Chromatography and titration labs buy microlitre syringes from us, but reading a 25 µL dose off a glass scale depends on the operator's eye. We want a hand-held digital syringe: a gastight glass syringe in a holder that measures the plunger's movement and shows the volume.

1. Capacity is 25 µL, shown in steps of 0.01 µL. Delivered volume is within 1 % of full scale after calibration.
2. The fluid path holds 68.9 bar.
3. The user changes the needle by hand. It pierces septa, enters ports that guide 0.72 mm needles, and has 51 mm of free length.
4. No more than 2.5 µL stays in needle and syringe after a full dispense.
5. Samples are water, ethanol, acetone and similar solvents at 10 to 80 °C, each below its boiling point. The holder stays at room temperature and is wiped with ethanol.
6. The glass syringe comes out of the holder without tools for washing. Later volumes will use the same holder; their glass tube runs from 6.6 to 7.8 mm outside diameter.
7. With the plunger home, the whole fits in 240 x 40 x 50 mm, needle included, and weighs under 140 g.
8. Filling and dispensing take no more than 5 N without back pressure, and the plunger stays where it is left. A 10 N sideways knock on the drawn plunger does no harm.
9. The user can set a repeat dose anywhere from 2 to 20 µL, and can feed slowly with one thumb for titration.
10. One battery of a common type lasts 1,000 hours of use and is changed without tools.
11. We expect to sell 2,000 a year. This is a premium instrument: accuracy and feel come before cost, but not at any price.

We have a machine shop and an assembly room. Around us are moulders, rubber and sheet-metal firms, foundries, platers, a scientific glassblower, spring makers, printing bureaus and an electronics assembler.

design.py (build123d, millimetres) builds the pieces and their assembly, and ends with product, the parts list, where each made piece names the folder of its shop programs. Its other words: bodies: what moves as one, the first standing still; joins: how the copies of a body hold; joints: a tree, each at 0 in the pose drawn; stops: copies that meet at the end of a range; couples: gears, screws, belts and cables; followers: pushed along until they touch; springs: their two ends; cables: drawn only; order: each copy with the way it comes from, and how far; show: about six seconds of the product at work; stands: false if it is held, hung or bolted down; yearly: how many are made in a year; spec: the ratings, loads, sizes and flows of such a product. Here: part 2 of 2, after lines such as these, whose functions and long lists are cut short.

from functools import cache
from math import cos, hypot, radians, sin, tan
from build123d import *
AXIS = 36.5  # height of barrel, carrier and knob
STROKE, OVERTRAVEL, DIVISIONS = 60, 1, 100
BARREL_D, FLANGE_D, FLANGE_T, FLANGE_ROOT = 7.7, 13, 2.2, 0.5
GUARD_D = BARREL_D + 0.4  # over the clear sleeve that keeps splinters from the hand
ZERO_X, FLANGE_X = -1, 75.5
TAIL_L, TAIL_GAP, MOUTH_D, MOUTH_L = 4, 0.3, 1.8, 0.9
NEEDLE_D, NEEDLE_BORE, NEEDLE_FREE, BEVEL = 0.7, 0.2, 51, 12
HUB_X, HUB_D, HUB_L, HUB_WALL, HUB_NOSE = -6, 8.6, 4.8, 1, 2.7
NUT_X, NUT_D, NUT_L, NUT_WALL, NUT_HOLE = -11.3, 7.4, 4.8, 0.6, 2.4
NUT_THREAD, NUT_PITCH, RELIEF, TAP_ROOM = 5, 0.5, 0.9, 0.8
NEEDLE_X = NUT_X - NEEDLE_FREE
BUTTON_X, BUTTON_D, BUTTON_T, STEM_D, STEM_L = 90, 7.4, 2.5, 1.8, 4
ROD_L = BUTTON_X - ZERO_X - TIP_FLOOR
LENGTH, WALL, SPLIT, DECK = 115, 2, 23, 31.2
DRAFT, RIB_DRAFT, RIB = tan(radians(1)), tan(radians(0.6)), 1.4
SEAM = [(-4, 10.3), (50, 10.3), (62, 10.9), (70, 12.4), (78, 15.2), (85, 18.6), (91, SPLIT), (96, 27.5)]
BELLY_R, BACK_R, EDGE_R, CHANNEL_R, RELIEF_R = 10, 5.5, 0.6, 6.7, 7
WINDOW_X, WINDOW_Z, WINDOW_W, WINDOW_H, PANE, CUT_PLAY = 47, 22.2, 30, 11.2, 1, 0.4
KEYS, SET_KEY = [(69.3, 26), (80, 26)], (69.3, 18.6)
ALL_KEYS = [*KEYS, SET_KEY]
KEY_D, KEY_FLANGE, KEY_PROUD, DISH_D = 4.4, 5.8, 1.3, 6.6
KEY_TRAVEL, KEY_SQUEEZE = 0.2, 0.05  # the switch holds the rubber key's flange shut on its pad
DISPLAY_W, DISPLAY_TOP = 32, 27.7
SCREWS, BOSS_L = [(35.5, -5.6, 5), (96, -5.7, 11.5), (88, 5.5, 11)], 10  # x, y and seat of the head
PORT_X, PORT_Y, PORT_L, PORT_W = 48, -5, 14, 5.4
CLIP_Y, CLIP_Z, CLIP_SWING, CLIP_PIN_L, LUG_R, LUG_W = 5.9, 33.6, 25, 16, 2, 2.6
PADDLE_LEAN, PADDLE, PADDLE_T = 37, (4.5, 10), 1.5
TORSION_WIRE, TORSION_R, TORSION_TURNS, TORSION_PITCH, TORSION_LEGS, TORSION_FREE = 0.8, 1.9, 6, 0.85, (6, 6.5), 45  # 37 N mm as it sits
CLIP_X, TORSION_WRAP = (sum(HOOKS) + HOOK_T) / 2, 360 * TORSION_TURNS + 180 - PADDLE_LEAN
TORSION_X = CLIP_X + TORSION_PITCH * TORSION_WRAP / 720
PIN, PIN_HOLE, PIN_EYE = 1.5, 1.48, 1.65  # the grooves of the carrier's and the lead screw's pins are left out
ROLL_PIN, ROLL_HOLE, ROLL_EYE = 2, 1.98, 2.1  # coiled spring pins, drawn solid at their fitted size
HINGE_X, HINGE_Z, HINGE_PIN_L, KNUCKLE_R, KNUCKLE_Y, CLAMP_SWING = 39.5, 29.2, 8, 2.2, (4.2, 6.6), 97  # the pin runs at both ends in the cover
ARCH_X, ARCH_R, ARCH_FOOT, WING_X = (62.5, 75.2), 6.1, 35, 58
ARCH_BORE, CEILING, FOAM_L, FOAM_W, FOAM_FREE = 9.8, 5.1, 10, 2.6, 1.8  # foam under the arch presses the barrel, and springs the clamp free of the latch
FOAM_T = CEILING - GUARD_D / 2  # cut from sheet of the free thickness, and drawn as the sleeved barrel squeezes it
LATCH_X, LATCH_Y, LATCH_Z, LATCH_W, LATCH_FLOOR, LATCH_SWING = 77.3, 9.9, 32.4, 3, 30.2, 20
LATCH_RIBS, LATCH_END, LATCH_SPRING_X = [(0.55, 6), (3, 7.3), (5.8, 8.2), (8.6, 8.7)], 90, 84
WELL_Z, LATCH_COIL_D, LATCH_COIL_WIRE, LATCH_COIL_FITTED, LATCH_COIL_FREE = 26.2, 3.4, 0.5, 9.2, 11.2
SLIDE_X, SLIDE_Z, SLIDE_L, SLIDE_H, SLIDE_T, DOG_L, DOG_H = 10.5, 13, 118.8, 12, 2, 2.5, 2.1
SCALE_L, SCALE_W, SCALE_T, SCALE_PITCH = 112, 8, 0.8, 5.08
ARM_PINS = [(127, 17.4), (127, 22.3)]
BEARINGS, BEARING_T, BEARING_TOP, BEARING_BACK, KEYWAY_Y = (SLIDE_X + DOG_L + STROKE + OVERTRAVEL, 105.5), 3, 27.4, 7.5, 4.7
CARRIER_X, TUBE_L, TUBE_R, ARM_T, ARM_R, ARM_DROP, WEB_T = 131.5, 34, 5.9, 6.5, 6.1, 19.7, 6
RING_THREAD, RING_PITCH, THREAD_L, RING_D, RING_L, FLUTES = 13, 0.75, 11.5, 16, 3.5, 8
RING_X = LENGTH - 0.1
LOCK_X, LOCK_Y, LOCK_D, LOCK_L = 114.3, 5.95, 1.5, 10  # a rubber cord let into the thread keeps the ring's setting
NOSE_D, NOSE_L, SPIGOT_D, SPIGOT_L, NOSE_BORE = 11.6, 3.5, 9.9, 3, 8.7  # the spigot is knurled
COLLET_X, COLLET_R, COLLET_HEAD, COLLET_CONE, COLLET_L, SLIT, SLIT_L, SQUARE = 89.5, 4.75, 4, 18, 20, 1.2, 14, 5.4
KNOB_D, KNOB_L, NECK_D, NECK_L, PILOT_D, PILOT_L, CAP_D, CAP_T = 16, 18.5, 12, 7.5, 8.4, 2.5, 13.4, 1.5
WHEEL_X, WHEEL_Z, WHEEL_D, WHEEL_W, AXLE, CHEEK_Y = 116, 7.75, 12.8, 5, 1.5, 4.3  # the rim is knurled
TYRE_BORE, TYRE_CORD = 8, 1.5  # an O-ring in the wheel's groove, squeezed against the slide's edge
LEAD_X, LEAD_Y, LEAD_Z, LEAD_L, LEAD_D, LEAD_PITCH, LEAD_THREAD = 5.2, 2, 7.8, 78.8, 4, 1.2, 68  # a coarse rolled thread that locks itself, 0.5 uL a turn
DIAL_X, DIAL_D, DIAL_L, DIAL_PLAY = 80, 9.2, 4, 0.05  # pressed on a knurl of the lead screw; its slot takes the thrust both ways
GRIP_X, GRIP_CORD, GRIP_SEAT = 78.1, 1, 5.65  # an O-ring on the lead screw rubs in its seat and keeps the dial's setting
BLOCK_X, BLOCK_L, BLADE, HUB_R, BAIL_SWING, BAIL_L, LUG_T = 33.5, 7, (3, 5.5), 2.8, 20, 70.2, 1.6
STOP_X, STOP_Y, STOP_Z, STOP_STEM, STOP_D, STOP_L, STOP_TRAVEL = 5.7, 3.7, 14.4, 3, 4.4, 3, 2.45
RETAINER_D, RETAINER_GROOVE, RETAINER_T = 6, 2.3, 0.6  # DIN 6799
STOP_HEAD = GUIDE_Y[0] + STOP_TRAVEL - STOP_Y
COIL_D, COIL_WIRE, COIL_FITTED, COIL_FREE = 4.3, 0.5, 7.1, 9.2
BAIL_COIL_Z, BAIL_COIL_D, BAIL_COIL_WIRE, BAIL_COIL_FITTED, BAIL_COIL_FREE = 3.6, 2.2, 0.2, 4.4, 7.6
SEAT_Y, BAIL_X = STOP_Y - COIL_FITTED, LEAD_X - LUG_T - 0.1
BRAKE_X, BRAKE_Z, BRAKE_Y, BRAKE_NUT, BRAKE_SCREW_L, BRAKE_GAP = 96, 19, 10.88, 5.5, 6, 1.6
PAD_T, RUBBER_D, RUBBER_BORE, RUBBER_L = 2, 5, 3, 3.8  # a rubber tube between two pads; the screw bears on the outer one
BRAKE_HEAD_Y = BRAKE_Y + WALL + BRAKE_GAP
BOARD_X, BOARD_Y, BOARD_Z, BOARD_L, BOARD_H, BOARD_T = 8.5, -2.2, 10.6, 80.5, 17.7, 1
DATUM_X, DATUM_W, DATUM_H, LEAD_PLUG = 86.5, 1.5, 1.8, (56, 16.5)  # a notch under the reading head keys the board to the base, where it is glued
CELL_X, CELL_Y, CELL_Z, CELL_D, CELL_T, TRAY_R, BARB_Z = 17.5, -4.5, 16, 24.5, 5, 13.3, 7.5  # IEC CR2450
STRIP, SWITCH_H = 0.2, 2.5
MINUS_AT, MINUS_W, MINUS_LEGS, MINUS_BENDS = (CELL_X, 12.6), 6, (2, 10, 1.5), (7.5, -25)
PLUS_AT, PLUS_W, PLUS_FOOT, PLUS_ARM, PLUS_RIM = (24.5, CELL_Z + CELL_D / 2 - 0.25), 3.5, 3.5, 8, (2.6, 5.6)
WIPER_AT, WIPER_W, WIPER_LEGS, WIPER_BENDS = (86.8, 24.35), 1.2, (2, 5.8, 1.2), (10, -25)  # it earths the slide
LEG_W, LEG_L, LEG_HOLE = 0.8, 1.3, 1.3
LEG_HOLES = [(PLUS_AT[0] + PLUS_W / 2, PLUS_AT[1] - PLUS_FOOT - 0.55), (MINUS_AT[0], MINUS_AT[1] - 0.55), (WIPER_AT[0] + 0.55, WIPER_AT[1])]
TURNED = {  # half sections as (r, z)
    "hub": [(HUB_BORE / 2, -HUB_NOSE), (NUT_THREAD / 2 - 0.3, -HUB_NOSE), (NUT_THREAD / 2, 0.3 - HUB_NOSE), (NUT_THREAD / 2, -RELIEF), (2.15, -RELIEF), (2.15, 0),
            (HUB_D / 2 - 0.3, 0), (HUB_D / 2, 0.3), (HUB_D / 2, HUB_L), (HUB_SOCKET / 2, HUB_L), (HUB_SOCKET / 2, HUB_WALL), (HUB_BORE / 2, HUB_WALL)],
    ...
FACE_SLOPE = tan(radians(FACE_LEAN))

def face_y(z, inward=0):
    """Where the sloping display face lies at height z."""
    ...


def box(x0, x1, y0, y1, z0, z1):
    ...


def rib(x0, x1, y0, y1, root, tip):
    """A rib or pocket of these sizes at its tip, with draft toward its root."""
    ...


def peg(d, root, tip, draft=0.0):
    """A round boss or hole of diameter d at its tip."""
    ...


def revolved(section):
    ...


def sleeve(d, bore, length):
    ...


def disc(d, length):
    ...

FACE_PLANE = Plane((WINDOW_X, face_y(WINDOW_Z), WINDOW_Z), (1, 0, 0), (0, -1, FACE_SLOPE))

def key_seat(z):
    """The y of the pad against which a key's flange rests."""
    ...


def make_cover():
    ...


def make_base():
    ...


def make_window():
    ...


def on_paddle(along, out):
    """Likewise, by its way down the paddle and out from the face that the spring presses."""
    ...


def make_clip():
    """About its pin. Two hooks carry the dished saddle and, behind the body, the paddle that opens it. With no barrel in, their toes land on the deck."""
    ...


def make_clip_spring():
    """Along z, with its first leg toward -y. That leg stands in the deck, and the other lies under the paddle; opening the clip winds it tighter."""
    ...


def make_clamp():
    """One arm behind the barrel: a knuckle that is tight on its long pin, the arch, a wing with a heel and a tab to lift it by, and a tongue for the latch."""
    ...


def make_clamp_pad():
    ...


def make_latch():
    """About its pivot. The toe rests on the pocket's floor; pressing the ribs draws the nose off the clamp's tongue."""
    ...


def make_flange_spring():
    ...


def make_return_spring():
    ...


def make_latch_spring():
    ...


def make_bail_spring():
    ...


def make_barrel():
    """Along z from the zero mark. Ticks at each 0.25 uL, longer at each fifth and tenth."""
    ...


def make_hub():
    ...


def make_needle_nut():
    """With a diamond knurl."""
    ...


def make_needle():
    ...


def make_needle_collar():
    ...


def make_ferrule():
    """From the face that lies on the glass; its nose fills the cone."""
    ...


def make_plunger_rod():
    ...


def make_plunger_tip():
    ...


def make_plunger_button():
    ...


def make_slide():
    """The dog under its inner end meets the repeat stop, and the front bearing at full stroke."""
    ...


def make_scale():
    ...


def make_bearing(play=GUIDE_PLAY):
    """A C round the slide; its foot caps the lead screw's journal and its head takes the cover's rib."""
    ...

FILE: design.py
@cache
def make_carrier():
    """About the centre of its rear face: tube, thread for the stop ring, and the arm that is pinned to the slide."""
    r, start, web, foot = RING_THREAD / 2, -ARM_T - THREAD_L, COLLET_X + COLLET_L + 1 - CARRIER_X, 15.6 - AXIS
    ridges = [(start + RING_PITCH * (k + t), depth) for k in range(int(THREAD_L / RING_PITCH)) for t, depth in ((0.1, r - 0.4), (0.45, r), (0.65, r), (1, r - 0.4))]
    with BuildPart() as carrier:
        with BuildSketch(Plane.YZ):
            Circle(ARM_R)
            Polygon((-ARM_R, 0), (-ARM_R, -ARM_DROP), (ARM_R, -ARM_DROP), (ARM_R, 0), align=None)
            with Locations((0, -ARM_DROP)):
                Circle(ARM_R)
        extrude(amount=-ARM_T - 0.7)
        with BuildSketch(Plane.XY.offset(-5)) as hollows:
            with Locations((-1.5, WEB_T / 2)):
                Rectangle(12, 12, align=(Align.MAX, Align.MIN))
            fillet(hollows.vertices(), 2.9)
            mirror(about=Plane.XZ)
        extrude(amount=-30, mode=Mode.SUBTRACT)
        add([box(-10, -ARM_T, -8, 8, -8, 8), peg(14, (-8.6, -8, foot - 7), (-8.6, 8, foot - 7)), box(-10, -1.6, -8, 8, -30, foot - 4)], mode=Mode.SUBTRACT)
        with BuildSketch():  # the thread's ridges stand as rings
            Polygon((-TUBE_L, 0), (-ARM_T + 0.1, 0), (-ARM_T + 0.1, r - 0.45), *ridges[::-1], (start, ARM_R - 0.05), (-TUBE_L, TUBE_R), align=None)
        revolve(axis=Axis.X)
        add([peg(SPIGOT_D, (-TUBE_L, 0, 0), (SPIGOT_L - TUBE_L, 0, 0)), peg(NOSE_BORE - 0.1, (-TUBE_L, 0, 0), (web, 0, 0), RIB_DRAFT),
             peg(PILOT_D - 0.2, (0, 0, 0), (web + 3, 0, 0), DRAFT),
             box(web - 1, web + 3.5, -SQUARE / 2 - 0.1, SQUARE / 2 + 0.1, -SQUARE / 2 - 0.1, SQUARE / 2 + 0.1)], mode=Mode.SUBTRACT)
        add(box(-10, SLIDE_X + SLIDE_L - CARRIER_X, -SLIDE_T / 2 - 0.02, SLIDE_T / 2 + 0.02, -30, -7.5), mode=Mode.SUBTRACT)
        # The lock strip's groove pinches its ends, and leaves it room to bulge between them
        add([box(LOCK_X - CARRIER_X + end, LOCK_X + LOCK_L - CARRIER_X - end, LOCK_Y - LOCK_D / 2, 8, -half, half)
             for end, half in ((-0.1, LOCK_D / 2 - 0.1), (1.2, LOCK_D / 2 + 0.1))], mode=Mode.SUBTRACT)
        add([peg(PIN_HOLE, (x - CARRIER_X, -8, z - AXIS), (x - CARRIER_X, 8, z - AXIS)) for x, z in ARM_PINS], mode=Mode.SUBTRACT)
    return carrier.part


def make_lock_strip():
    return disc(LOCK_D, LOCK_L)


def make_nose_ring():
    return revolved(TURNED["nose"])


def collet_slits():
    return [rib(-6, 6, -SLIT / 2, SLIT / 2, -1, SLIT_L).rotate(Axis.Z, turn) for turn in (-20, 70)]


def make_collet():
    """Four fingers round the plunger button; the draw bolt's head is pressed into the hexagon, so that the slack knob pushes it out of its cone, and the square keeps it from turning."""
    neck, grip, depth = NOSE_BORE / 2 - 0.05, BUTTON_D / 2 - 0.02, BUTTON_X + BUTTON_T - COLLET_X
    with BuildPart() as collet:
        add(revolved([(grip + 0.3, 0), (COLLET_R - 0.05, 0), (COLLET_R, COLLET_HEAD), (neck, COLLET_HEAD + (COLLET_R - neck) / tan(radians(COLLET_CONE))), (neck - 0.15, COLLET_L),
                      (0, COLLET_L), (0, SLIT_L + 0.3), (3.3, SLIT_L + 0.3), (3.4, depth), (grip, depth), (grip, 0.5)]))
        add(box(-SQUARE / 2, SQUARE / 2, -SQUARE / 2, SQUARE / 2, COLLET_L - 1, COLLET_L + 3))
        with BuildSketch(Plane.XY.offset(SLIT_L)):
            RegularPolygon(2.75, 6, major_radius=False)
        extrude(amount=COLLET_L - 2 - SLIT_L, taper=0.6, mode=Mode.SUBTRACT)
        add([peg(3.1, (0, 0, COLLET_L - 3), (0, 0, COLLET_L + 4), DRAFT), *collet_slits()], mode=Mode.SUBTRACT)
    return collet.part


def make_knob():
    """From the face that bears on the carrier; cored out from behind."""
    r, neck = KNOB_D / 2, NECK_D / 2
    with BuildPart() as knob:
        add(revolved([(1.7, -PILOT_L), (PILOT_D / 2, -PILOT_L), (PILOT_D / 2, 0), (neck - 0.1, 0), (neck, NECK_L), (r - 0.15, NECK_L), (r, KNOB_L - 0.7),
                      (r - 0.4, KNOB_L), (CAP_D / 2, KNOB_L), (CAP_D / 2, KNOB_L - CAP_T),
                      (5.9, KNOB_L - CAP_T), (5.75, NECK_L + 2), (3.4, NECK_L + 2), (3.3, 3.5), (1.995, 3.5), (1.955, -0.5), (1.7, -0.5)]))
        flutes = [peg(1.7, (neck + 0.1, 0, 0), (neck + 0.1, 0, NECK_L), DRAFT), peg(1.7, (r + 0.1, 0, NECK_L - 1), (r + 0.1, 0, KNOB_L - 3.5), DRAFT),
                  Solid.make_sphere(0.84, Plane((r + 0.1, 0, KNOB_L - 3.5)))]
        add([flute.rotate(Axis.Z, 360 / FLUTES * k) for flute in flutes for k in range(FLUTES)], mode=Mode.SUBTRACT)
    return knob.part


def make_knob_cap():
    return disc(CAP_D - CUT_PLAY, CAP_T)


def make_stop_ring():
    with BuildPart() as ring:
        add(revolved([(RING_THREAD / 2, 0), (RING_D / 2, 0), (RING_D / 2 - 0.05, RING_L - 1.2), (RING_D / 2 - 0.6, RING_L), (RING_THREAD / 2, RING_L)]))
        with PolarLocations(RING_D / 2 + 0.4, FLUTES):
            Cylinder(0.95, 3 * RING_L, mode=Mode.SUBTRACT)
    return ring.part


def make_thumbwheel():
    return revolved(TURNED["wheel"])


def make_lead_screw():
    return revolved([(PIN / 2 + 0.025, 0), (LEAD_D / 2, 0), (LEAD_D / 2, LEAD_L), (0, LEAD_L), (0, 4), (PIN / 2 + 0.025, 4)])


def make_dial():
    with BuildPart() as dial:
        with BuildSketch():
            Circle(DIAL_D / 2)
            Circle(LEAD_D / 2 - 0.025, mode=Mode.SUBTRACT)
            with PolarLocations(DIAL_D / 2 + 0.15, 16):
                Circle(0.55, mode=Mode.SUBTRACT)
        extrude(amount=DIAL_L)
    return dial.part


def make_stop_block():
    """A nut on the lead screw, with the blade above and a fork over the bail's rail below."""
    with BuildPart() as block:
        with BuildSketch(Plane.XY.offset(BLADE[0])):
            Polygon((-2, 0), (-2, -4), (-1.1, -4), (-1.1, -2.85), (1.1, -2.85), (1.1, -4), (2, -4), (2, 0), (1.4, 4.9), (-0.5, 4.9), (-0.5, 0), align=None)
        extrude(amount=BLADE[1] - BLADE[0])
        add(revolved([(0, 0), (HUB_R - 0.1, 0), (HUB_R, BLADE[0]), (HUB_R, BLADE[1]), (HUB_R - 0.05, BLOCK_L), (0, BLOCK_L)]))
        add(disc(LEAD_D, BLOCK_L), mode=Mode.SUBTRACT)
    return block.part


def make_stop_bail():
    """Rocks about the lead screw, and its rail swings the block wherever that stands. The button's retainer holds its fork back against the wall;
    when that gives way a light spring swings it in, so that a blade which meets the slide's dog from the side is never forced."""
    up, x, low, gap = STOP_Z - LEAD_Z, STOP_X - BAIL_X, BAIL_COIL_Z - LEAD_Z, COIL_D / 2 + 0.1
    fork = STOP_Y + RETAINER_T - LEAD_Y
    with BuildPart() as bail:
        for start, r, bore in ((0, HUB_R, PIN_EYE), (BAIL_L - LUG_T, HUB_R + 0.15, LEAD_D + 0.2)):
            with BuildSketch(Plane.YZ.offset(start)):
                Circle(r)
                Rectangle(2, 4.7, align=(Align.CENTER, Align.MAX))
                Circle(bore / 2, mode=Mode.SUBTRACT)
            extrude(amount=LUG_T)
        with BuildSketch(Plane.YZ):
            Polygon((0, 2.7), (2.3, 1.2), (fork + 1.3, 2.4), (fork + 1.3, 3.9), (fork + 0.2, 3.9), (fork + 0.2, 3.2), align=None)
        extrude(amount=LUG_T)
        with BuildSketch(Plane.YZ.offset(x)):
            with Locations((fork + 0.2, 2.7)):
                Rectangle(1.1, up - 2.7, align=Align.MIN)
            with Locations((fork + 0.77, up)):
                Circle(0.77)
        extrude(amount=gap + 0.85, both=True)
        add(box(x - gap, x + gap, 0, 5, 3.9, 10), mode=Mode.SUBTRACT)
        add([box(0, BAIL_L, -1, 1, -4.7, -3), box(x - 1.2, x + 1.2, -1, 0.4, low - 1.1, -3), peg(1.6, (x, -1, low), (x, -1.8, low))])
    return bail.part


def make_stop_button():
    """From the face of its retainer that the return spring presses. Its head lands on the floor of its cup."""
    return revolved(TURNED["stop"])


def make_brake_rubber():
    return sleeve(RUBBER_D, RUBBER_BORE, RUBBER_L)


def make_brake_pad():
    return disc(BRAKE_NUT, PAD_T)


def make_board():
    with BuildPart() as board:
        Box(BOARD_L, BOARD_H, BOARD_T, align=Align.MIN)
        with Locations(*[(x - BOARD_X, z - BOARD_Z) for x, z in LEG_HOLES]):
            Hole(LEG_HOLE / 2)
        with Locations((DATUM_X - BOARD_X, 0)):
            Box(DATUM_W, 2 * DATUM_H, 3 * BOARD_T, mode=Mode.SUBTRACT)
    return board.part


def make_key(z=KEYS[0][1]):
    """From the end of its stem, which is chamfered to ride onto the switch as the case closes, to its domed head."""
    top = BOARD_Y - BOARD_T - SWITCH_H
    seat, tip, r = top - key_seat(z) + KEY_SQUEEZE, top - face_y(z) + KEY_PROUD, KEY_D / 2
    with BuildPart() as key:
        with BuildSketch(Plane.XZ):
            with BuildLine():
                Polyline((0, tip), (0, 0), (1, 0), (1.6, 0.6), (1.7, seat - 0.9), (KEY_FLANGE / 2, seat - 0.9), (KEY_FLANGE / 2, seat), (r, seat), (r - 0.05, tip - 0.9))
                TangentArc((0, tip), (r - 0.05, tip - 0.9), tangent=(1, 0))
            make_face()
        revolve(axis=Axis.Z)
    return key.part


def make_set_key():
    return make_key(SET_KEY[1])


def make_tray():
    """About the cell's minus face. Two barbed fingers catch over ledges in the base; their ramps let go at a nail's pull."""
    floor, barb, deep = -CELL_Z, BARB_Z - CELL_Z, CELL_T + 1
    with BuildPart() as tray:
        with BuildSketch(Plane.XY.offset(0.2)):
            Circle(TRAY_R)
            with Locations((0, 9.3)):
                Rectangle(30, 10, align=(Align.CENTER, Align.MIN), mode=Mode.SUBTRACT)
            with Locations((0, floor)):
                Rectangle(2 * TRAY_R, 2, align=(Align.CENTER, Align.MIN))
                Rectangle(12, 5, align=(Align.CENTER, Align.MIN))
            Polygon((TRAY_R - 0.8, floor), (TRAY_R, floor), (TRAY_R, barb - 0.1), (TRAY_R + 0.6, barb + 0.6), (TRAY_R + 0.6, barb + 0.8), (TRAY_R - 0.1, barb + 2),
                    (TRAY_R - 0.8, barb + 2), align=None)
            mirror(about=Plane.YZ)
        extrude(amount=deep - 0.2)
        add(box(0.2 - CELL_D / 2, CELL_D / 2 - 0.2, floor, floor + 1, -1, 1))
        add([peg(CELL_D + 0.1, (0, 0, 0), (0, 0, CELL_T), DRAFT), box(-4, 4, floor + 1.4, floor + 2.4, deep - 1, deep)], mode=Mode.SUBTRACT)
        belly = CELL_Y - face_y(SEAM[0][1]) - BELLY_R
        add(box(-15, 15, floor, floor + 2, belly, deep) - peg(2 * BELLY_R, (-16, floor + BELLY_R, belly), (16, floor + BELLY_R, belly)), mode=Mode.SUBTRACT)
    return tray.part


def bent_strip(width, *points):
    with BuildPart() as strip:
        with BuildSketch(Plane.YZ):
            with BuildLine():
                FilletPolyline(*points, radius=3.5 * STRIP)
            trace(line_width=STRIP)
        extrude(amount=width / 2, both=True)
    return strip.part


def solder_leg():
    """From the end of a contact's foot down through the board."""
    return bent_strip(LEG_W, (-3.5 * STRIP, -LEG_L), (-3.5 * STRIP, STRIP / 2), (1, STRIP / 2))


def leaf(width, legs, bends):
    points, angle = [Vector(0, STRIP / 2)], 0
    for leg, bend in zip(legs, (*bends, 0)):
        points.append(points[-1] + Vector(leg, 0).rotate(Axis.Z, angle))
        angle += bend
    with BuildPart() as contact:
        add([bent_strip(width, *points), solder_leg()])
    return contact.part


def make_minus_contact():
    """A foot on the board and a leaf that rises under the cell."""
    return leaf(MINUS_W, MINUS_LEGS, MINUS_BENDS)


def make_earth_wiper():
    """A foot on the board's back and a leaf that rubs the slide above the scale."""
    return leaf(WIPER_W, WIPER_LEGS, WIPER_BENDS)


def make_plus_contact():
    """A foot on the board, and an upright with an arm that lies on the cell's rim."""
    with BuildPart() as contact:
        with Locations((PLUS_W / 2, 0)):
            add([bent_strip(PLUS_W, (-PLUS_FOOT, STRIP / 2), (STRIP / 2, STRIP / 2), (STRIP / 2, PLUS_RIM[1])), Pos(0, -PLUS_FOOT) * solder_leg()])
        add(box(-PLUS_ARM, 1, 0, STRIP, *PLUS_RIM))
    return contact.part


def make_port_plug():
    """Its bead springs out behind the floor."""
    with BuildPart() as plug:
        with BuildSketch():
            RectangleRounded(PORT_L + 2, PORT_W + 2, 0.6)
        extrude(amount=1)
        with BuildSketch(Plane.XY.offset(1)):
            RectangleRounded(PORT_L, PORT_W, 0.5)
        extrude(amount=WALL - 0.9)
        with BuildSketch(Plane.XY.offset(WALL + 0.1)):
            RectangleRounded(PORT_L + 0.8, PORT_W + 0.8, 0.9)
        extrude(amount=1, taper=30)
    return plug.part


# Bought parts
def make_pin(d, length):
    return revolved([(0, 0), (0.4 * d, 0), (d / 2, d / 10), (d / 2, length - d / 10), (0.4 * d, length), (0, length)])


def make_axle():
    """Its grooved middle third stands proud."""
    r = AXLE / 2
    return revolved([(0, -4), (r, -4), (r, -1.3), (r + 0.03, -1.2), (r + 0.03, 1.2), (r, 1.3), (r, 4), (0, 4)])


def make_retainer():
    return sleeve(RETAINER_D, RETAINER_GROOVE, RETAINER_T) - box(-0.97, 0.97, 0, RETAINER_D, 0, RETAINER_T)


def make_screw():
    return revolved([(0, -16), (0.2, -16), (1.1, -14.2), (1.1, 0), (2.1, 0), (2.1, 1.1), (1.4, 1.8), (0, 1.8)])


def make_bolt():
    with BuildPart() as bolt:
        with BuildSketch():
            RegularPolygon(2.75, 6, major_radius=False)
        extrude(amount=2)
        add(peg(3, (0, 0, 0), (0, 0, -30)))
    return bolt.part


def make_insert():
    return revolved([(1.5, -4), (2, -4), (2, 0), (1.5, 0)])


def make_brake_screw():
    return revolved([(0, -BRAKE_SCREW_L), (1.2, -BRAKE_SCREW_L), (1.5, 0.3 - BRAKE_SCREW_L), (1.5, 0), (2.75, 0), (2.75, 2), (0, 2)]) - box(-3, 3, -0.4, 0.4, 1.1, 2)


def make_brake_nut():
    return box(-BRAKE_NUT / 2, BRAKE_NUT / 2, -BRAKE_NUT / 2, BRAKE_NUT / 2, 0, 1.8) - peg(3, (0, 0, 0), (0, 0, 2))


def make_barrel_guard():
    """Shrunk on the glass, from the hub to the flange's root."""
    return sleeve(GUARD_D, BARREL_D, FLANGE_X - FLANGE_ROOT - ZERO_X)


def make_tyre():
    return Torus((TYRE_BORE + TYRE_CORD) / 2, TYRE_CORD / 2)


def make_friction_ring():
    return Torus((LEAD_D + GRIP_CORD) / 2, GRIP_CORD / 2)


def make_cell():
    return revolved([(0, 0), (11, 0), (11, 0.6), (CELL_D / 2, 0.9), (CELL_D / 2, CELL_T), (0, CELL_T)])


def make_display():
    return box(-DISPLAY_W / 2, DISPLAY_W / 2, -7.2, 6.2, 0, 1.8)


def make_switch():
    return box(-2.1, 2.1, -1.6, 1.6, 0, 1.8) - peg(2.1, (0, 0, 1.2 - KEY_TRAVEL), (0, 0, 2))


def make_switch_plunger():
    return peg(2, (0, 0, 1.2), (0, 0, SWITCH_H))


def on_axis(x, turn=0, y=0, z=AXIS):
    """Lays a piece's z along the syringe, and its x toward the back."""
    return Location(Plane((x, y, z), (0, 1, 0), (1, 0, 0))) * Rot(0, 0, turn)


def to_front(x, y, z):
    return Location((x, y, z), (90, 0, 0))


def to_back(x, y, z):
    return Location((x, y, z), (-90, 0, 0))


BOARD_FACE = BOARD_Y - BOARD_T
KEY_Y, BRAKE_TIP_Y = BOARD_FACE - SWITCH_H, BRAKE_HEAD_Y - BRAKE_SCREW_L
CLIP_PLACE, TORSION_PLACE = Location((CLIP_X, CLIP_Y, CLIP_Z)), Location(Plane((TORSION_X, CLIP_Y, CLIP_Z), (0, -1, 0), (-1, 0, 0)))

if __name__ == "__main__":
    assembly = Compound(children=[
        Location() * make_base(),  # Base-1
        Location() * make_cover(),  # Cover-1
        *[Location(at, (180, 0, 0)) * make_screw() for at in SCREWS],  # Screw
        Location(FACE_PLANE.offset(-PANE - 0.1)) * Pos(0, 0.17) * make_window(),  # Window-1
        Location(FACE_PLANE.offset(-WALL - 1.8)) * make_display(),  # Display-1
        to_front(BOARD_X, BOARD_Y, BOARD_Z) * make_board(),  # Board-1
        *[to_front(x, BOARD_FACE, z) * make_switch() for x, z in ALL_KEYS],  # Switch
        *[to_front(x, BOARD_FACE, z) * make_switch_plunger() for x, z in ALL_KEYS],  # Switch plunger
        *[to_front(x, KEY_Y, z) * make_key() for x, z in KEYS],  # Key
        to_front(SET_KEY[0], KEY_Y, SET_KEY[1]) * make_set_key(),  # Set key-1
        to_front(MINUS_AT[0], BOARD_FACE, MINUS_AT[1]) * make_minus_contact(),  # Minus contact-1
        to_front(PLUS_AT[0], BOARD_FACE, PLUS_AT[1]) * make_plus_contact(),  # Plus contact-1
        to_back(WIPER_AT[0], BOARD_Y, WIPER_AT[1]) * Rot(0, 0, 90) * make_earth_wiper(),  # Earth wiper-1
        to_front(CELL_X, CELL_Y, CELL_Z) * make_cell(),  # Cell-1
        to_front(CELL_X, CELL_Y, CELL_Z) * make_tray(),  # Tray-1
        Location((PORT_X, PORT_Y, 0)) * make_port_plug(),  # Port plug-1
        CLIP_PLACE * make_clip(),  # Clip-1
        TORSION_PLACE * make_clip_spring(),  # Clip spring-1
        on_axis(CLIP_X - CLIP_PIN_L / 2, 0, CLIP_Y, CLIP_Z) * make_pin(ROLL_PIN, CLIP_PIN_L),  # Clip pin-1
        Location() * make_clamp(),  # Clamp-1
        Location((sum(ARCH_X) / 2, 0, AXIS + CEILING - FOAM_T)) * make_clamp_pad(),  # Clamp pad-1
        to_back(HINGE_X, 0, HINGE_Z) * make_pin(ROLL_PIN, HINGE_PIN_L),  # Hinge pin-1
        Location((LATCH_X, LATCH_Y, LATCH_Z)) * make_latch(),  # Latch-1
        to_back(LATCH_X, 6.7, LATCH_Z) * make_pin(PIN, 6),  # Latch pin-1
        *[to_back(x, -WEB_T / 2, z) * make_pin(PIN, 6) for x, z in ARM_PINS],  # Pin
        Location((LATCH_SPRING_X, LATCH_Y, WELL_Z)) * make_latch_spring(),  # Latch spring-1
        to_back(STOP_X, SEAT_Y, STOP_Z) * make_return_spring(),  # Return spring-1
        to_back(STOP_X, SEAT_Y, BAIL_COIL_Z) * make_bail_spring(),  # Bail spring-1
        Location() * make_flange_spring(),  # Flange spring-1
        on_axis(ZERO_X, -90) * make_barrel(),  # Barrel-1
        on_axis(ZERO_X) * make_barrel_guard(),  # Barrel guard-1
        on_axis(HUB_X) * make_hub(),  # Hub-1
        on_axis(NUT_X) * make_needle_nut(),  # Needle nut-1
        Location((NEEDLE_X, 0, AXIS)) * make_needle(),  # Needle-1
        on_axis(NUT_X + NUT_WALL) * make_needle_collar(),  # Needle collar-1
        on_axis(ZERO_X - TAIL_L) * make_ferrule(),  # Ferrule-1
        on_axis(BUTTON_X - ROD_L) * make_plunger_rod(),  # Plunger rod-1
        on_axis(ZERO_X) * make_plunger_tip(),  # Plunger tip-1
        on_axis(BUTTON_X) * make_plunger_button(),  # Plunger button-1
        to_front(SLIDE_X, SLIDE_T / 2, SLIDE_Z) * make_slide(),  # Slide-1
        to_front(SLIDE_X + 0.5, -SLIDE_T / 2, SLIDE_Z + (SLIDE_H - SCALE_W) / 2) * make_scale(),  # Scale-1
        *[on_axis(x, z=0) * make_bearing() for x in BEARINGS],  # Bearing
        Location((CARRIER_X, 0, AXIS)) * make_carrier(),  # Carrier-1
        on_axis(LOCK_X, y=LOCK_Y) * make_lock_strip(),  # Lock strip-1
        on_axis(CARRIER_X - TUBE_L - NOSE_L) * make_nose_ring(),  # Nose ring-1
        on_axis(COLLET_X) * make_collet(),  # Collet-1
        on_axis(COLLET_X + COLLET_L - 2) * Rot(180, 0, 0) * make_bolt(),  # Draw bolt-1
        on_axis(CARRIER_X) * make_knob(),  # Knob-1
        on_axis(CARRIER_X + 3.5) * make_insert(),  # Insert-1
        on_axis(CARRIER_X + KNOB_L - CAP_T) * make_knob_cap(),  # Knob cap-1
        on_axis(RING_X) * make_stop_ring(),  # Stop ring-1
        to_back(WHEEL_X, 0, WHEEL_Z) * make_thumbwheel(),  # Thumbwheel-1
        to_back(WHEEL_X, 0, WHEEL_Z) * make_tyre(),  # Tyre-1
        to_back(WHEEL_X, 0, WHEEL_Z) * make_axle(),  # Axle-1
        on_axis(LEAD_X, 0, LEAD_Y, LEAD_Z) * make_lead_screw(),  # Lead screw-1
        on_axis(0.7, 0, LEAD_Y, LEAD_Z) * make_pin(PIN, 8),  # Pivot pin-1
        on_axis(GRIP_X, 0, LEAD_Y, LEAD_Z) * make_friction_ring(),  # Friction ring-1
        on_axis(DIAL_X, 0, LEAD_Y, LEAD_Z) * make_dial(),  # Dial-1
        on_axis(BLOCK_X, 0, LEAD_Y, LEAD_Z) * make_stop_block(),  # Stop block-1
        Location((BAIL_X, LEAD_Y, LEAD_Z)) * make_stop_bail(),  # Stop bail-1
        to_back(STOP_X, STOP_Y, STOP_Z) * make_stop_button(),  # Stop button-1
        to_back(STOP_X, STOP_Y, STOP_Z) * make_retainer(),  # Retainer-1
        to_back(BRAKE_X, BRAKE_HEAD_Y, BRAKE_Z) * make_brake_screw(),  # Brake screw-1
        to_front(BRAKE_X, BRAKE_Y, BRAKE_Z) * make_brake_nut(),  # Brake nut-1
        to_back(BRAKE_X, SLIDE_T / 2 + PAD_T, BRAKE_Z) * make_brake_rubber(),  # Brake rubber-1
        *[to_back(BRAKE_X, y, BRAKE_Z) * make_brake_pad() for y in (SLIDE_T / 2, BRAKE_TIP_Y - PAD_T)],  # Brake pad
    ])

WHITE, GREY, STEEL, SLIPPY = "#c9c9be plastic", "#9b9e9f plastic", "stainless steel", "#e6e6e0 plastic"
MADE = {
    ("ABS", WHITE): ["Base", "Cover", "Clamp"], ("ABS", GREY): ["Knob", "Knob cap", "Stop ring"], ("PC", "clear"): ["Window"],
    ("acetal (POM)", SLIPPY): ["Collet", "Bearing", "Stop block", "Brake pad"], ("acetal (POM)", GREY): ["Carrier", "Latch", "Dial"],
    ("acetal (POM)", WHITE): ["Clip", "Tray", "Stop button"], ("PBT-GF30", GREY): ["Stop bail"], ("PTFE", "white plastic"): ["Ferrule", "Plunger tip"],
    ("silicone", WHITE): ["Key", "Set key", "Port plug", "Brake rubber"], ("rubber NBR", "black rubber"): ["Lock strip"], ("foam", "black rubber"): ["Clamp pad"],
    ("borosilicate glass 3.3", "clear"): ["Barrel"], ("FR4", "#2f3a33 plastic"): ["Board", "Scale"],
    ("stainless steel 304", STEEL): ["Needle", "Plunger rod", "Slide", "Lead screw"],
    ("stainless spring steel 301", STEEL): ["Flange spring", "Clip spring", "Latch spring", "Return spring", "Bail spring"],
    ("stainless steel 303", STEEL): ["Hub", "Needle nut", "Needle collar", "Plunger button", "Nose ring"], ("aluminium 6061-T6", "aluminium"): ["Thumbwheel"],
    ("phosphor bronze", "nickel"): ["Minus contact", "Plus contact", "Earth wiper"]}
PINS = {"Pin": "grooved pin DIN 1472 1.5x6", "Pivot pin": "grooved pin DIN 1472 1.5x8", "Axle": "grooved pin ISO 8742 1.5x8",
        "Clip pin": "coiled spring pin ISO 8751 2x16", "Hinge pin": "coiled spring pin ISO 8751 2x8", "Latch pin": "coiled spring pin ISO 8751 1.5x6"}
pieces = {name: {"folder": name.lower().replace(" ", "_"), "material": material, "finish": finish} for (material, finish), names in MADE.items() for name in names}
pieces |= {name: {"bought": size, "material": "stainless spring steel 301" if "spring" in size else "stainless steel 303", "finish": STEEL} for name, size in PINS.items()}
pieces |= {"Screw": {"bought": "TAPPING 2.2x16"}, "Draw bolt": {"bought": "ISO4017 M3x30"}, "Insert": {"bought": "INSERT M3x4"}, "Retainer": {"bought": "DIN6799 2.3"},
           "Tyre": {"bought": "ORING 8x1.5", "material": "rubber NBR"}, "Friction ring": {"bought": "ORING 4x1", "material": "rubber NBR"},
           "Brake nut": {"bought": "square nut DIN 562 M3", "material": "stainless steel 304", "finish": STEEL},
           "Brake screw": {"bought": "slotted cheese-head screw ISO 1207 M3x6", "material": "stainless steel 304", "finish": STEEL},
           "Cell": {"bought": "lithium coin cell CR2450 3 V", "finish": STEEL, "grams": 6.5},
           "Barrel guard": {"bought": "clear FEP heat-shrink tube, 0.2 mm wall", "finish": "clear", "grams": 0.8},
           "Display": {"bought": "4-digit LCD module, chip on glass, I2C, 3 V 0.1 mW", "material": "glass", "finish": "#4f8590 plastic", "grams": 2},
           "Switch": {"bought": "tact switch 4.2 x 3.2, 1.6 N, 50 mA", "finish": STEEL, "grams": 0.06},
           "Switch plunger": {"bought": "tact switch 4.2 x 3.2, 1.6 N, 50 mA", "finish": "black plastic", "grams": 0.01}}
for name in ("Flange spring", "Clip spring", "Minus contact", "Plus contact", "Earth wiper", "Collet"):
    pieces[name]["flexible"] = True


def thread(male, d, pitch, start, end, axis=2):
    return [{"male": male, "d": d, "pitch": pitch, "from": [start * (k == axis) for k in range(3)], "to": [end * (k == axis) for k in range(3)]}]


for name, threads in {"Hub": thread(True, NUT_THREAD, NUT_PITCH, -HUB_NOSE, -RELIEF), "Needle nut": thread(False, NUT_THREAD, NUT_PITCH, NUT_L, NUT_WALL + TAP_ROOM),
                      "Carrier": thread(True, RING_THREAD, RING_PITCH, -ARM_T - THREAD_L, -ARM_T, 0), "Stop ring": thread(False, RING_THREAD, RING_PITCH, 0, RING_L),
                      "Lead screw": thread(True, LEAD_D, LEAD_PITCH, 0, LEAD_THREAD), "Stop block": thread(False, LEAD_D, LEAD_PITCH, 0, BLOCK_L),
                      "Brake screw": thread(True, 3, 0.5, -BRAKE_SCREW_L, 0), "Brake nut": thread(False, 3, 0.5, 0, 1.8)}.items():
    pieces[name]["threads"] = threads

X, Y, Z, NEG_X, NEG_Y, NEG_Z = [1, 0, 0], [0, 1, 0], [0, 0, 1], [-1, 0, 0], [0, -1, 0], [0, 0, -1]
KEY_COPIES = {"mode": "Key-1", "zero": "Key-2", "set": "Set key-1"}
FULL, DOSE = STROKE + OVERTRAVEL, BLOCK_X + BLADE[1] - SLIDE_X
BLOCK_RANGE = [LEAD_X - BLOCK_X, BAIL_X + BAIL_L - LUG_T - BLOCK_X - BLOCK_L]
RING_RANGE = [CARRIER_X - ARM_T - THREAD_L + 0.1 - RING_X, CARRIER_X - ARM_T - 0.7 - RING_L - RING_X]  # all of the ring on the thread


def joint(name, kind, on, at, axis, span=None, **more):
    return {"name": name, "type": kind, "on": on, "moves": name, "at": at, "axis": axis, **({"range": span} if span else {}), **more}


def put(*copies, way=None, travel=40, **more):
    return {"put": list(copies), **({"from": way, "travel": travel} if way else {}), **more}


def group(name, *steps):
    return {"group": name, "steps": list(steps)}


def act(name, moves, grip, at, by, *curve, hold="Base-1"):
    return {"act": name, "joint": moves, "from": curve[0][0], "to": curve[-1][0], "grip": grip, "at": at, "hold": hold, "by": by, "curve": list(curve), "source": "worked"}


DRAG = [["Plunger tip-1", "Barrel-1"], ["Brake pad-1", "Slide-1"], "Brake rubber-1"]
KNOB_AT = [CARRIER_X + KNOB_L - 5, -KNOB_D / 2, AXIS]

TORSION_TIPS = [[TORSION_X, CLIP_Y - TORSION_R, CLIP_Z - TORSION_LEGS[0]], list(CLIP_PLACE.position + (CLIP_X - TORSION_X, *on_paddle(TORSION_LEGS[1], -TORSION_WIRE / 2)))]
ACTS = [
    act("fitting nut", "nut", "Needle nut-1", [NUT_X + NUT_L / 2, 0, AXIS + NUT_D / 2], [["Needle nut-1", "Needle collar-1"], ["Ferrule-1", "Barrel-1"]],
        [1200, 2], [60, 3], [0, 100], hold="Barrel-1"),  # the needle is fitted with the syringe in the hand
    act("release the clamp", "latch", "Latch-1", [LATCH_X + LATCH_RIBS[-1][0], LATCH_Y, LATCH_Z + LATCH_RIBS[-1][1] + 1.15], ["Latch spring-1"], [0, 3], [LATCH_SWING, 7]),
    act("open the clip", "clip", "Clip-1", list(CLIP_PLACE.position + (0, *on_paddle(PADDLE[1] - 1, PADDLE_T))), ["Clip spring-1"], [0, 4.2], [CLIP_SWING, 6.5]),
    act("tighten the collet", "knob", "Knob-1", KNOB_AT, [["Knob-1", "Carrier-1"], ["Collet-1", "Nose ring-1"]], [720, 2], [180, 4], [0, 60]),
    act("set the bottom stop", "ring", "Stop ring-1", [RING_X + 2, 3, AXIS + 7.4], [["Stop ring-1", "Lock strip-1"]], [720, 30], [0, 30]),
    act("key press", "zero", "Key-2", [KEYS[1][0], face_y(KEYS[1][1]) - KEY_PROUD, KEYS[1][1]], ["dome of the bought switch"],
        [0, 0.3], [0.1, 1.6], [0.15, 0.9], [KEY_TRAVEL, 2.5]),
    act("syringe plunger, fill", "stroke", "Knob-1", KNOB_AT, [*DRAG, "suction"], [0, 4], [1, 3.2], [STROKE, 3.2]),
    act("volume dial", "dial", "Dial-1", [DIAL_X + DIAL_L - 1, LEAD_Y + 1, LEAD_Z - DIAL_D / 2 + 0.1], [["Friction ring-1", "Base-1"], ["Stop block-1", "Lead screw-1"]],
        [0, 10], [360, 10]),
    act("hold the stop button", "stop", "Stop button-1", [STOP_X, STOP_Y + STOP_HEAD + STOP_L, STOP_Z], ["Return spring-1", "Bail spring-1"], [0, 3.4], [STOP_TRAVEL, 8.5]),
    act("syringe plunger, dispense", "stroke", "Knob-1", [CARRIER_X + KNOB_L, 0, AXIS], [*DRAG, "back pressure"], [STROKE, 4], [STROKE - 1, 3.2], [0.1, 3.2], [0, 6]),
    act("roll the thumbwheel", "wheel", "Thumbwheel-1", [WHEEL_X, 2, WHEEL_Z - WHEEL_D / 2], DRAG, [0, 21], [5, 17], [60, 17]),
    act("press the brake", "brake", "Brake screw-1", [BRAKE_X + 1.5, BRAKE_HEAD_Y + 2, BRAKE_Z], [["Brake pad-2", "Brake rubber-1"]], [0, 2.5], [BRAKE_GAP, 20])]

product = {
    "name": "Digital gastight microlitre syringe, 25 uL", "yearly": 2000, "pieces": pieces, "stands": False,
    "bodies": {"frame": ["Base-1"],
               "stroke": ["Slide-1", "Scale-1", "Carrier-1", "Lock strip-1", "Pin-1", "Pin-2", "Nose ring-1", "Collet-1", "Draw bolt-1",
                          "Plunger rod-1", "Plunger tip-1", "Plunger button-1"],
               "knob": ["Knob-1", "Insert-1", "Knob cap-1"], "ring": ["Stop ring-1"], "nut": ["Needle nut-1"], "clamp": ["Clamp-1", "Clamp pad-1", "Hinge pin-1"],
               "clip": ["Clip-1", "Clip pin-1"], "latch": ["Latch-1"], "wheel": ["Thumbwheel-1", "Tyre-1", "Axle-1"], "dial": ["Lead screw-1", "Dial-1", "Friction ring-1"],
               "bail": ["Stop bail-1"], "block": ["Stop block-1"], "stop": ["Stop button-1", "Retainer-1"], "drag": ["Brake screw-1"], "brake": ["Brake nut-1"], "shoe": ["Brake pad-2"],
               **{name: [copy] for name, copy in KEY_COPIES.items()}, **{f"{name} switch": [f"Switch plunger-{k}"] for k, name in enumerate(KEY_COPIES, 1)}},
    "joins": [["Window-1", "Cover-1", "glue"], ["Display-1", "Cover-1", "glue"], ["Tray-1", "Base-1", "snap"], ["Port plug-1", "Base-1", "snap"],
              *[[copy, "Board-1", "solder"] for copy in ("Switch-1", "Switch-2", "Switch-3", "Minus contact-1", "Plus contact-1", "Earth wiper-1")], ["Board-1", "Base-1", "glue"],
              ["Pivot pin-1", "Base-1", "press"], ["Latch pin-1", "Cover-1", "press"], ["Hinge pin-1", "Clamp-1", "press"], ["Clamp pad-1", "Clamp-1", "glue"],
              ["Clip pin-1", "Clip-1", "press"], ["Retainer-1", "Stop button-1", "snap"], ["Draw bolt-1", "Collet-1", "press"],
              ["Flange spring-1", "Cover-1", "clamp"],  # its two tails are sprung into holes and hold by friction
              *[[copy, "Carrier-1", "press"] for copy in ("Pin-1", "Pin-2", "Nose ring-1", "Lock strip-1")], ["Scale-1", "Slide-1", "glue"],
              ["Hub-1", "Barrel-1", "glue"], ["Knob cap-1", "Knob-1", "glue"],
              ["Barrel guard-1", "Barrel-1", "crimp"],  # shrunk on with heat
              ["Plunger tip-1", "Plunger rod-1", "crimp"],
              ["Needle collar-1", "Needle-1", "crimp"], ["Plunger button-1", "Plunger rod-1", "crimp"],  # the crimps' dents are left out
              ["Collet-1", "Plunger button-1", "clamp"],  # only while the knob is tight; loosened, the fingers let the button go
              ["Insert-1", "Knob-1", "press"],
              ["Friction ring-1", "Lead screw-1", "press"],  # it is squeezed between screw and seat, and may slip on either
              ["Axle-1", "Thumbwheel-1", "press"], ["Tyre-1", "Thumbwheel-1", "press"], ["Dial-1", "Lead screw-1", "press"]],
    "joints": [joint("stroke", "slide", "frame", [BEARINGS[0], 0, SLIDE_Z + SLIDE_H / 2], X, [0, FULL], holds_by=["Brake pad-1", "Slide-1"]),
               # In its first turns the knob stays on its seat, and the collet moves out of its cone
               joint("knob", "screw", "stroke", [CARRIER_X, 0, AXIS], X, [0, 4800], pitch=0.5, comes_out=True),
               # Past the front end of its thread the ring lies loose on the tube
               joint("ring", "screw", "stroke", [RING_X, 0, AXIS], X, [v / RING_PITCH * 360 for v in RING_RANGE], pitch=RING_PITCH, after={"stroke": 20},
                     holds_by=["Lock strip-1", "Stop ring-1"]),
               joint("nut", "screw", "frame", [NUT_X, 0, AXIS], NEG_X, [0, 2160], pitch=NUT_PITCH, comes_out=True),
               joint("latch", "hinge", "frame", [LATCH_X, LATCH_Y, LATCH_Z], Y, [0, LATCH_SWING]),
               joint("clamp", "hinge", "frame", [HINGE_X, 6, HINGE_Z], NEG_Y, [0, CLAMP_SWING], after={"latch": LATCH_SWING}, holds_by=["Latch-1", "Clamp-1"]),
               joint("clip", "hinge", "frame", [CLIP_X, CLIP_Y, CLIP_Z], NEG_X, [0, CLIP_SWING]),
               joint("wheel", "hinge", "frame", [WHEEL_X, 0, WHEEL_Z], Y),
               joint("dial", "hinge", "frame", [DIAL_X, LEAD_Y, LEAD_Z], NEG_X, [v / LEAD_PITCH * 360 for v in BLOCK_RANGE], holds_by=["Friction ring-1", "Base-1"]),
               joint("bail", "hinge", "frame", [LEAD_X, LEAD_Y, LEAD_Z], X, [0, BAIL_SWING + 1]),
               joint("block", "slide", "bail", [BLOCK_X, LEAD_Y, LEAD_Z], X, BLOCK_RANGE),
               joint("stop", "slide", "frame", [STOP_X, 7, STOP_Z], NEG_Y, [0, STOP_TRAVEL]),
               joint("brake", "slide", "frame", [BRAKE_X, BRAKE_Y, BRAKE_Z], NEG_Y, [0, BRAKE_GAP]),
               joint("drag", "screw", "brake", [BRAKE_X, BRAKE_Y, BRAKE_Z], Y, [-720, 2160], pitch=0.5, comes_out=True),
               joint("shoe", "slide", "frame", [BRAKE_X, BRAKE_TIP_Y, BRAKE_Z], NEG_Y, [0, BRAKE_GAP]),
               *[joint(name, "slide", "frame", [x, face_y(z), z], Y, [0, KEY_TRAVEL]) for name, (x, z) in zip(KEY_COPIES, ALL_KEYS)],
               *[joint(f"{name} switch", "slide", "frame", [x, KEY_Y + 1, z], Y, [0, KEY_TRAVEL]) for name, (x, z) in zip(KEY_COPIES, ALL_KEYS)]],
    "stops": [{"joint": name, "at": at, "between": pair} for name, at, *pair in [
        ("stroke", 0, "Stop ring-1", "Cover-1"), ("stroke", FULL, "Slide-1", "Bearing-1"), ("knob", 0, "Knob-1", "Carrier-1"), ("nut", 0, "Needle nut-1", "Needle collar-1"),
        ("latch", 0, "Latch-1", "Cover-1"), ("latch", LATCH_SWING, "Latch-1", "Cover-1"), ("clamp", 0, "Clamp-1", "Cover-1"), ("clamp", CLAMP_SWING, "Clamp-1", "Cover-1"),
        ("clip", 0, "Clip-1", "Barrel guard-1"), ("clip", CLIP_SWING, "Clip-1", "Cover-1"),
        ("bail", 0, "Stop bail-1", "Base-1"), ("stop", 0, "Retainer-1", "Stop bail-1"), ("stop", STOP_TRAVEL, "Stop button-1", "Base-1"),
        ("brake", 0, "Brake nut-1", "Base-1"), ("brake", BRAKE_GAP, "Brake screw-1", "Base-1"),
        *[row for k, (name, copy) in enumerate(KEY_COPIES.items(), 1)
          for row in ((name, 0, copy, "Cover-1"), (name, KEY_TRAVEL, copy, f"Switch plunger-{k}"), (f"{name} switch", KEY_TRAVEL, f"Switch plunger-{k}", f"Switch-{k}"))]]],
    "couples": [{"follows": "wheel", "drive": "stroke", "between": ["Tyre-1", "Slide-1"], "friction": True},
                {"follows": "block", "drive": "dial", "ratio": LEAD_PITCH / 360, "between": ["Stop block-1", "Lead screw-1"]}],
    "followers": [{"joint": "bail", "between": ["Stop bail-1", "Retainer-1"], "toward": 1}, {"joint": "shoe", "between": ["Brake pad-2", "Brake screw-1"], "toward": -1},
                  *[{"joint": f"{name} switch", "between": [f"Switch plunger-{k}", copy], "toward": -1} for k, (name, copy) in enumerate(KEY_COPIES.items(), 1)]],
    "springs": [{"copy": "Latch spring-1", "from": ["frame", [LATCH_SPRING_X, LATCH_Y, WELL_Z]], "to": ["latch", [LATCH_SPRING_X, LATCH_Y, WELL_Z + LATCH_COIL_FITTED]]},
                {"copy": "Clip spring-1", "from": ["frame", TORSION_TIPS[0]], "to": ["clip", TORSION_TIPS[1]]},
                {"copy": "Return spring-1", "from": ["frame", [STOP_X, SEAT_Y, STOP_Z]], "to": ["stop", [STOP_X, STOP_Y, STOP_Z]]},
                {"copy": "Brake rubber-1", "from": ["frame", [BRAKE_X, SLIDE_T / 2 + PAD_T, BRAKE_Z]], "to": ["shoe", [BRAKE_X, BRAKE_TIP_Y - PAD_T, BRAKE_Z]]},
                {"copy": "Bail spring-1", "from": ["frame", [STOP_X, SEAT_Y, BAIL_COIL_Z]], "to": ["bail", [STOP_X, SEAT_Y + BAIL_COIL_FITTED, BAIL_COIL_Z]]}],
    "cables": [{"d": 1, "finish": "#b87830 plastic",  # the display's lead, with slack to lay the cover aside
                "through": [["frame", [42, face_y(17, WALL + 1.8), 17], [0, 1, -1]], ["frame", [45, -11, 9], X], ["frame", [53, -8, 7], X],
                            ["frame", [LEAD_PLUG[0], BOARD_FACE - 1.4, LEAD_PLUG[1] - 2], Z]]}],
    "order": [
        put("Base-1"),
        group("repeat stop", put("Stop bail-1"), put("Stop block-1", way=Z), put("Lead screw-1", way=X, travel=80), put("Friction ring-1", way=X), put("Dial-1", way=X),
              put("Bail spring-1", way=NEG_Y)),
        put("@repeat stop", way=Z), put("Pivot pin-1", way=NEG_X), put("Stop button-1", way=Y), put("Retainer-1", way=Z), put("Return spring-1", way=Z),
        put("Brake nut-1", way=Z), put("Brake pad-1", "Brake pad-2", way=Z), put("Brake rubber-1", way=Z),
        group("thumbwheel", put("Thumbwheel-1"), put("Tyre-1", in_place="opened"), put("Axle-1", way=Y)),  # the tyre is a closed ring, stretched over the rim
        put("@thumbwheel", way=Z),
        group("slide", put("Slide-1"), put("Scale-1", way=NEG_Y), put("Bearing-1", "Bearing-2", way=X, travel=70)), put("@slide", way=Z),
        group("board", put("Board-1"), *[put(f"Switch-{k}", f"Switch plunger-{k}", way=NEG_Y) for k in (1, 2, 3)], put("Minus contact-1", "Plus contact-1", way=NEG_Y),
              put("Earth wiper-1", way=Y)),
        put("@board", way=Z),
        group("cover", put("Cover-1"), put("Window-1", way=NEG_Y), put("Display-1", way=[0, -FACE_SLOPE, -1]), put(*KEY_COPIES.values(), path=[[0, 5, 0], [0, 0, -40]])),
        put("@cover", way=Z), put("Screw-1", "Screw-2", "Screw-3", way=NEG_Z), put("Brake screw-1", way=Y), put("Flange spring-1", way=Z),
        group("needle", put("Needle-1"), put("Needle collar-1", way=X), put("Ferrule-1", way=X)),
        group("plunger", put("Plunger rod-1"), put("Plunger tip-1", way=NEG_X), put("Plunger button-1", way=X)),
        group("syringe", put("Barrel-1"), put("Barrel guard-1", way=NEG_X, travel=90), put("Hub-1", way=NEG_X), put("@needle", way=NEG_X), put("Needle nut-1", way=NEG_X, travel=70), put("@plunger", way=X, travel=90)),
        put("Clip spring-1", way=Z), put("@syringe", way=Z), put("Clip-1", way=[0, 1, 1]), put("Clip pin-1", way=NEG_X),
        group("clamp", put("Clamp-1"), put("Clamp pad-1", way=NEG_Z)), put("@clamp", way=Z), put("Hinge pin-1", way=Y),
        put("Latch spring-1", way=Z), put("Latch-1", path=[[2.8, 0, 0], [0, 0, 20]]), put("Latch pin-1", way=Y),
        group("collet", put("Collet-1"), put("Draw bolt-1", way=NEG_X, travel=60)), group("knob", put("Knob-1"), put("Insert-1", way=X), put("Knob cap-1", way=X)),
        group("carrier", put("Carrier-1"), put("Lock strip-1", way=Y), put("Stop ring-1", way=NEG_X), put("Nose ring-1", way=NEG_X), put("@collet", way=NEG_X, travel=60),
              put("@knob", way=X)),
        put("@carrier", way=X, travel=60), put("Pin-1", "Pin-2", way=NEG_Y),
        group("cell", put("Tray-1"), put("Cell-1", way=Y)), put("@cell", way=NEG_Z), put("Port plug-1", way=NEG_Z)],
    "show": [{"move": {"zero": KEY_TRAVEL}, "seconds": 0.3}, {"move": {"zero": 0}, "seconds": 0.3}, {"move": {"stroke": STROKE}, "seconds": 2},
             {"move": {"stop": STOP_TRAVEL}, "seconds": 0.4}, {"move": {"stroke": DOSE}, "seconds": 1.3}, {"move": {"stop": 0}, "seconds": 0.4},
             {"move": {"stroke": 0}, "seconds": 1.3}],
    "spec": {"size": [216, None, 44], "grams": 120, "volts": 3, "run_hours": 1000, "bar": 68.9, "acts": ACTS,
             "range_c": [10, 80], "meets": ["water", "ethanol", "acetone"],  # the syringe's; the holder works at 15 to 30 C and bears no acetone
             "wetted": ["Barrel-1", "Needle-1", "Ferrule-1", "Plunger tip-1"], "loads": [{"in": "Barrel-1", "bar": 68.9}],
             "flows": [{"of": "water", "bar": 68.9, "in": [NEEDLE_X + 4, 0, AXIS], "out": [ZERO_X + 1, 0, AXIS], "open": {"stroke": STROKE}, "bore": NEEDLE_BORE}]},
}
